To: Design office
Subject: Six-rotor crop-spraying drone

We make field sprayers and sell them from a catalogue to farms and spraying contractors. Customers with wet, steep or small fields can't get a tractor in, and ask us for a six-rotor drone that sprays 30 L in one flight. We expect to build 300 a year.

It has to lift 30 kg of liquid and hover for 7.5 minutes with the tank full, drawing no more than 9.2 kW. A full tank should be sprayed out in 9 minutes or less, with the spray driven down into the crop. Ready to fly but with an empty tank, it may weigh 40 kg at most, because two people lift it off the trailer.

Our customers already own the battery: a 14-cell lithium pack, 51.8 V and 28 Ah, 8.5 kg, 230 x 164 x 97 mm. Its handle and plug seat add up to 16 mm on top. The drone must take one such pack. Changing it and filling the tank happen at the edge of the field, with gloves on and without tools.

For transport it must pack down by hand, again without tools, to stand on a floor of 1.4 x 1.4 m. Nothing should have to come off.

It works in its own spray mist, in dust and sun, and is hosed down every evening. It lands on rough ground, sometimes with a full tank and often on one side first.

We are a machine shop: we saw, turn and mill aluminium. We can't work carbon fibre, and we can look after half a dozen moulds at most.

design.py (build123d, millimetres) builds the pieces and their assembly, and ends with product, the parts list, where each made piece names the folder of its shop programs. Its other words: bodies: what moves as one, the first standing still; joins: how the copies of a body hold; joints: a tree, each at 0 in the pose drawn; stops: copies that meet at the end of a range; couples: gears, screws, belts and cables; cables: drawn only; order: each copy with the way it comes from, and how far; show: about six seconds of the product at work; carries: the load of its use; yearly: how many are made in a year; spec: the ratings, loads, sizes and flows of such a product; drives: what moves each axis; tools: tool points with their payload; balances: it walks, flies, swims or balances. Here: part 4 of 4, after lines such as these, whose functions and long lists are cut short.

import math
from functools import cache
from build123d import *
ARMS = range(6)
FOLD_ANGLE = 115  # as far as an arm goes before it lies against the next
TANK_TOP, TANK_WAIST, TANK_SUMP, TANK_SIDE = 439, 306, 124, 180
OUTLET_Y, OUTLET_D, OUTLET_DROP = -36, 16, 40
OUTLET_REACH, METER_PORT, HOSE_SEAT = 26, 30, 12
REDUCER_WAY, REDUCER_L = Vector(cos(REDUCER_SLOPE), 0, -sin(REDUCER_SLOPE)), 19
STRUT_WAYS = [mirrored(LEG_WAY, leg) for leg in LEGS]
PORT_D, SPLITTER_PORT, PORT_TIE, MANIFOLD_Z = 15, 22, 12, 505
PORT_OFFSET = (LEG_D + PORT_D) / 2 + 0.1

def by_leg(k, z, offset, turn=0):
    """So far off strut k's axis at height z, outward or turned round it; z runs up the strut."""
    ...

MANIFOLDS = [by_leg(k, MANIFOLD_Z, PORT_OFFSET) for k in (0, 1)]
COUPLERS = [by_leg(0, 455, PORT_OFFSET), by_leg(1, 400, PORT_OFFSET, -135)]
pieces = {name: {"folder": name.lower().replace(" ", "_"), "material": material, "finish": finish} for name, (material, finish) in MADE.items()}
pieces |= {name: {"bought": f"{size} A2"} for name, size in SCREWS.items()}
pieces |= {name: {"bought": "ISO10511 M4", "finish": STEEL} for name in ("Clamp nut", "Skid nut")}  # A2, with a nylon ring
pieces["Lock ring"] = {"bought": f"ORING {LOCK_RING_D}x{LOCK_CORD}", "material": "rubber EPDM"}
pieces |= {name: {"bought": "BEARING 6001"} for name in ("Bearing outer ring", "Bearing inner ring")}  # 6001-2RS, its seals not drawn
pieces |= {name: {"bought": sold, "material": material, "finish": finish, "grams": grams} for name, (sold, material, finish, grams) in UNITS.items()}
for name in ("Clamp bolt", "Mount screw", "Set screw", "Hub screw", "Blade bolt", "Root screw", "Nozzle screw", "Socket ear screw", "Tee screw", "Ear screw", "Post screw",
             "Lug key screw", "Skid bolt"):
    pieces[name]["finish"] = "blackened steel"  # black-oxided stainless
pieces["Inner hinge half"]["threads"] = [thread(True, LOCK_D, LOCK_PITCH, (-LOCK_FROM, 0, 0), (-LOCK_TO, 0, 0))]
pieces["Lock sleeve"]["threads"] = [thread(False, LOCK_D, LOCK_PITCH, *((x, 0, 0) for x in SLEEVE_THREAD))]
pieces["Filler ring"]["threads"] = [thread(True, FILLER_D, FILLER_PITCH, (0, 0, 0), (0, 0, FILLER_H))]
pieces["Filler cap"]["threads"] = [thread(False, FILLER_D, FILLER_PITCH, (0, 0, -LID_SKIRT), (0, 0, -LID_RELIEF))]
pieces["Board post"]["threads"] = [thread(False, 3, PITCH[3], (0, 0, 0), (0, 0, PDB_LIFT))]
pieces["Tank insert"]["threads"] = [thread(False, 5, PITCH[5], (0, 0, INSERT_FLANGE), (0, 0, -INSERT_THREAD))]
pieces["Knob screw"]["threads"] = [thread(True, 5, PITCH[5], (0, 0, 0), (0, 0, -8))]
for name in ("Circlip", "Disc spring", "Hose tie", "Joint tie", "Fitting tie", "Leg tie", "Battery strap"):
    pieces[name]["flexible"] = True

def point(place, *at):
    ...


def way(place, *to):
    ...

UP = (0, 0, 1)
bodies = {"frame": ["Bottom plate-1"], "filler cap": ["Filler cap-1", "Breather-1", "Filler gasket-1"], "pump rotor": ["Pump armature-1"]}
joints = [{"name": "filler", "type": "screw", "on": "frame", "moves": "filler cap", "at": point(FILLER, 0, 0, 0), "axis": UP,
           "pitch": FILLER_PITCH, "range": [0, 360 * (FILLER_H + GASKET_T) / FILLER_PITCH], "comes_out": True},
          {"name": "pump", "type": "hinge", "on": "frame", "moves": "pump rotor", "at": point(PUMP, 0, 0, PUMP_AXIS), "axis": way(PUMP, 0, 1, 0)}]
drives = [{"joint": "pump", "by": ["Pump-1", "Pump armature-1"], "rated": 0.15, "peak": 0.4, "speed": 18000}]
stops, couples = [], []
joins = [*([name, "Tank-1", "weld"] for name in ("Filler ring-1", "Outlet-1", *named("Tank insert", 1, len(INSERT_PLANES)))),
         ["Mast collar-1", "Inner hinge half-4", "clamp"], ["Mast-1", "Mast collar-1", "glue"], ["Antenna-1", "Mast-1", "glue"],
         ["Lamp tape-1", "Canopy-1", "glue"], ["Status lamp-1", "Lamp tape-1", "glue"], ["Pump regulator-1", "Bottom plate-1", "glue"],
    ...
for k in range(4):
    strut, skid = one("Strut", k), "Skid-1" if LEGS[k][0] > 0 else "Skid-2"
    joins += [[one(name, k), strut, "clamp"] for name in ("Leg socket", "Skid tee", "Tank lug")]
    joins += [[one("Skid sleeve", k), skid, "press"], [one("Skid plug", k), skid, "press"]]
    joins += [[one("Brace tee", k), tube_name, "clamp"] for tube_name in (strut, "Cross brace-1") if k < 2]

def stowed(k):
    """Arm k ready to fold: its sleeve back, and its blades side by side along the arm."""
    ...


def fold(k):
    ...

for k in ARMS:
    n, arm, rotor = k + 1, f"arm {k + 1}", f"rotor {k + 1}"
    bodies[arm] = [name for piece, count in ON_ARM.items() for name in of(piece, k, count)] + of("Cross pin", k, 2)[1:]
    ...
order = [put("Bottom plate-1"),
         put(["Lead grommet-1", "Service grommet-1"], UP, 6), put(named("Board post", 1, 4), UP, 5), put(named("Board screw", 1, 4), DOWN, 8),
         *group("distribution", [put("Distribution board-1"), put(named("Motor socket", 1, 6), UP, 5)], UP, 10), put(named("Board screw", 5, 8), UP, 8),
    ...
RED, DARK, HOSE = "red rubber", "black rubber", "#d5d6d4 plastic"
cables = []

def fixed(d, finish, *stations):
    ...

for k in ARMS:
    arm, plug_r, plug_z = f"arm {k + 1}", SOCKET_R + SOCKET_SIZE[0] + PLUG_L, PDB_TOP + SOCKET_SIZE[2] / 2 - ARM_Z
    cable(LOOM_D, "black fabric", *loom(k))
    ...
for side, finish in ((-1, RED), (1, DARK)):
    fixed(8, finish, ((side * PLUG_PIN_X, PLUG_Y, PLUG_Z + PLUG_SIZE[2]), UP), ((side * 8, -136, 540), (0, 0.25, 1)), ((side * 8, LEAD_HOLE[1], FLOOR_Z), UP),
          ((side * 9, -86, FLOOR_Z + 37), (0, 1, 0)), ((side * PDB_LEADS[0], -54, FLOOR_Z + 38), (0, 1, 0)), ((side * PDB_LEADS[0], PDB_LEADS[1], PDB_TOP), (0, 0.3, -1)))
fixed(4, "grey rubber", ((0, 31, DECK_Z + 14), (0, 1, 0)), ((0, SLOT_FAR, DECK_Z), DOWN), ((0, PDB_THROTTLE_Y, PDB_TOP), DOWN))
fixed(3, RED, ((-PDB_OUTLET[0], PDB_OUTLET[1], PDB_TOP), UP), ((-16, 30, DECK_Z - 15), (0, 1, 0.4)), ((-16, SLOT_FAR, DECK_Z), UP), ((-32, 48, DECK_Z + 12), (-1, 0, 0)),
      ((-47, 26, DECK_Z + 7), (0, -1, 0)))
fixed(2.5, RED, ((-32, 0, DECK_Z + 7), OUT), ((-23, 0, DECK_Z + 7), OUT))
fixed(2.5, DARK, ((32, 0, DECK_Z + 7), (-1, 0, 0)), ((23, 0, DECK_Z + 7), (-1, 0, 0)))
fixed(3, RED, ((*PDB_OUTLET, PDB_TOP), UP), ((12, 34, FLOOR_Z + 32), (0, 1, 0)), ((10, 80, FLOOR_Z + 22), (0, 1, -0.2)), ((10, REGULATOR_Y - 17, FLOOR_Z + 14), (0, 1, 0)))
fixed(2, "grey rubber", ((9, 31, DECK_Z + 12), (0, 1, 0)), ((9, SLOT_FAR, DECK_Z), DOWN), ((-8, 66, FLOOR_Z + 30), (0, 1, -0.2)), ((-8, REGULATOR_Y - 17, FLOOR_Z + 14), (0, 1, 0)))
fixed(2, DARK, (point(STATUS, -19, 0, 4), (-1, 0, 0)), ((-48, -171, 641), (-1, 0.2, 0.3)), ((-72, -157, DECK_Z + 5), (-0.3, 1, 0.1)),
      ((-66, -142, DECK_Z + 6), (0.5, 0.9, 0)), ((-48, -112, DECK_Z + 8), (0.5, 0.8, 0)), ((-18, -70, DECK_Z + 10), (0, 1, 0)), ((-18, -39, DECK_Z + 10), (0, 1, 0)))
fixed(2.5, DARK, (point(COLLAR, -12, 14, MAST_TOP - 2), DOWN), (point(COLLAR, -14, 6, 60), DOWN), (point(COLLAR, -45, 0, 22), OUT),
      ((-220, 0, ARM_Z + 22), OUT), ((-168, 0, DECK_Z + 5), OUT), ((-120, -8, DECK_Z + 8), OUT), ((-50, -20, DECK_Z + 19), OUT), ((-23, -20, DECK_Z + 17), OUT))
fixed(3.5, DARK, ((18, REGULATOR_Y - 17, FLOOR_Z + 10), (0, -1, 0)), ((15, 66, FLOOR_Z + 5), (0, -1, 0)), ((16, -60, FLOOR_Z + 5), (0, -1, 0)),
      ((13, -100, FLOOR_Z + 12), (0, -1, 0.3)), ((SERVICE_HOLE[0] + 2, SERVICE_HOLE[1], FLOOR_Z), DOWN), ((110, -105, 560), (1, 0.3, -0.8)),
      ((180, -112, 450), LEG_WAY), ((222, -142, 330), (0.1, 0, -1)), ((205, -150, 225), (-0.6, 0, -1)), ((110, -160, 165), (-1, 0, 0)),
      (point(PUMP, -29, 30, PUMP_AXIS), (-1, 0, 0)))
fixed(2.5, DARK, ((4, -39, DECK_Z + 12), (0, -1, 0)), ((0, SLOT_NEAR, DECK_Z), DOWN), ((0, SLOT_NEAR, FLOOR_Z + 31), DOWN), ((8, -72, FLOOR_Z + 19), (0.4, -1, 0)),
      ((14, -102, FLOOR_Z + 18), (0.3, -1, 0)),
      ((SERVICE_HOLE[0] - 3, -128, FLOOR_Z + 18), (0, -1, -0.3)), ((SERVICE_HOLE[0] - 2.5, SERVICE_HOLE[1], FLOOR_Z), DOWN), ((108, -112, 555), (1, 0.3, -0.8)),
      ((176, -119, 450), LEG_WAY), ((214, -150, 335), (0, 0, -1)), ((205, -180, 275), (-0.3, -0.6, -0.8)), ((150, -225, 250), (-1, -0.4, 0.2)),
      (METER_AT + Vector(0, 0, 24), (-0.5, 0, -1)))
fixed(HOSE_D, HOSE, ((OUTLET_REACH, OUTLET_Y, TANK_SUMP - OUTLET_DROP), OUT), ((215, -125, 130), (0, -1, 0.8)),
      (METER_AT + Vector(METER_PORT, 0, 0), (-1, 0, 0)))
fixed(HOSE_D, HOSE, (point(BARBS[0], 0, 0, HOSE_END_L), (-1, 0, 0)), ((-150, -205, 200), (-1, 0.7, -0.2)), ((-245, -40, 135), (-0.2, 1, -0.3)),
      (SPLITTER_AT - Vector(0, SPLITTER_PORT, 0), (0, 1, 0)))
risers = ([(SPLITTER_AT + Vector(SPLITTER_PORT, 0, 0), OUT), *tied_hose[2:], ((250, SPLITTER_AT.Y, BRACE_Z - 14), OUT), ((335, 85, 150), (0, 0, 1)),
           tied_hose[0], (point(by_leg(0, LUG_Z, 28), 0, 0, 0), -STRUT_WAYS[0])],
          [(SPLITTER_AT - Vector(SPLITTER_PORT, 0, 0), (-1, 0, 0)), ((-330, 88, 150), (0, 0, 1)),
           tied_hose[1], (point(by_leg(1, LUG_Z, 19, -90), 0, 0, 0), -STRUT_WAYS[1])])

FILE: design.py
for k, riser in enumerate(risers):
    fixed(8, HOSE, *riser, (point(COUPLERS[k], 0, 0, -REDUCER_L), -STRUT_WAYS[k]))
    round_the_strut = [(point(by_leg(k, 450, PORT_OFFSET, -68), 0, 0, 0), way(by_leg(k, 450, 0, -68), 0, 0.7, 1))] * k
    fixed(8, HOSE, (point(COUPLERS[k], 0, 0, REDUCER_L), -STRUT_WAYS[k]), *round_the_strut, (point(MANIFOLDS[k], 0, 0, -SPLITTER_PORT), -STRUT_WAYS[k]))

SPIN = {f"rotor {k + 1}": 720 * (1 if k % 2 else -1) for k in ARMS}
STOWED = {name: value for k in ARMS for name, value in stowed(k).items()}
product = {
    "name": "Six-rotor 30 L crop spraying drone",
    "yearly": 300,
    "pieces": pieces,
    "bodies": bodies,
    "joins": joins,
    "joints": joints,
    "stops": stops,
    "couples": couples,
    "drives": drives,
    "tools": [{"on": "Tank-1", "at": [0, 0, 270], "payload_kg": 30}],
    "balances": True,
    "carries": [{"on": ["Tank-1"], "newtons": 300}],
    "cables": cables,
    "order": order,
    "show": [{"move": SPIN | {"pump": 1440}, "seconds": 2.5, "steady": True},
             {"move": {name: value + SPIN.get(name, 0) for name, value in STOWED.items()}, "seconds": 1.5},
             {"move": {fold(k): FOLD_ANGLE for k in ARMS}, "seconds": 2}],
    "spec": {"grams": 36800, "volts": 51.8, "watts": 10000, "run_hours": 0.125,  # in hover with a full tank, by the tally, without the leads and hoses
             "loads": [{"on": "Propeller hub-1", "newtons": 275, "way": UP}],
             # From the outlet on, the liquid runs in hoses, at 4 bar behind the pump
             "flows": [{"of": "water", "bar": 0.05, "in": [0, OUTLET_Y, TANK_SUMP + 15], "out": [OUTLET_REACH - 3, OUTLET_Y, TANK_SUMP - OUTLET_DROP], "bore": 6}]},
}
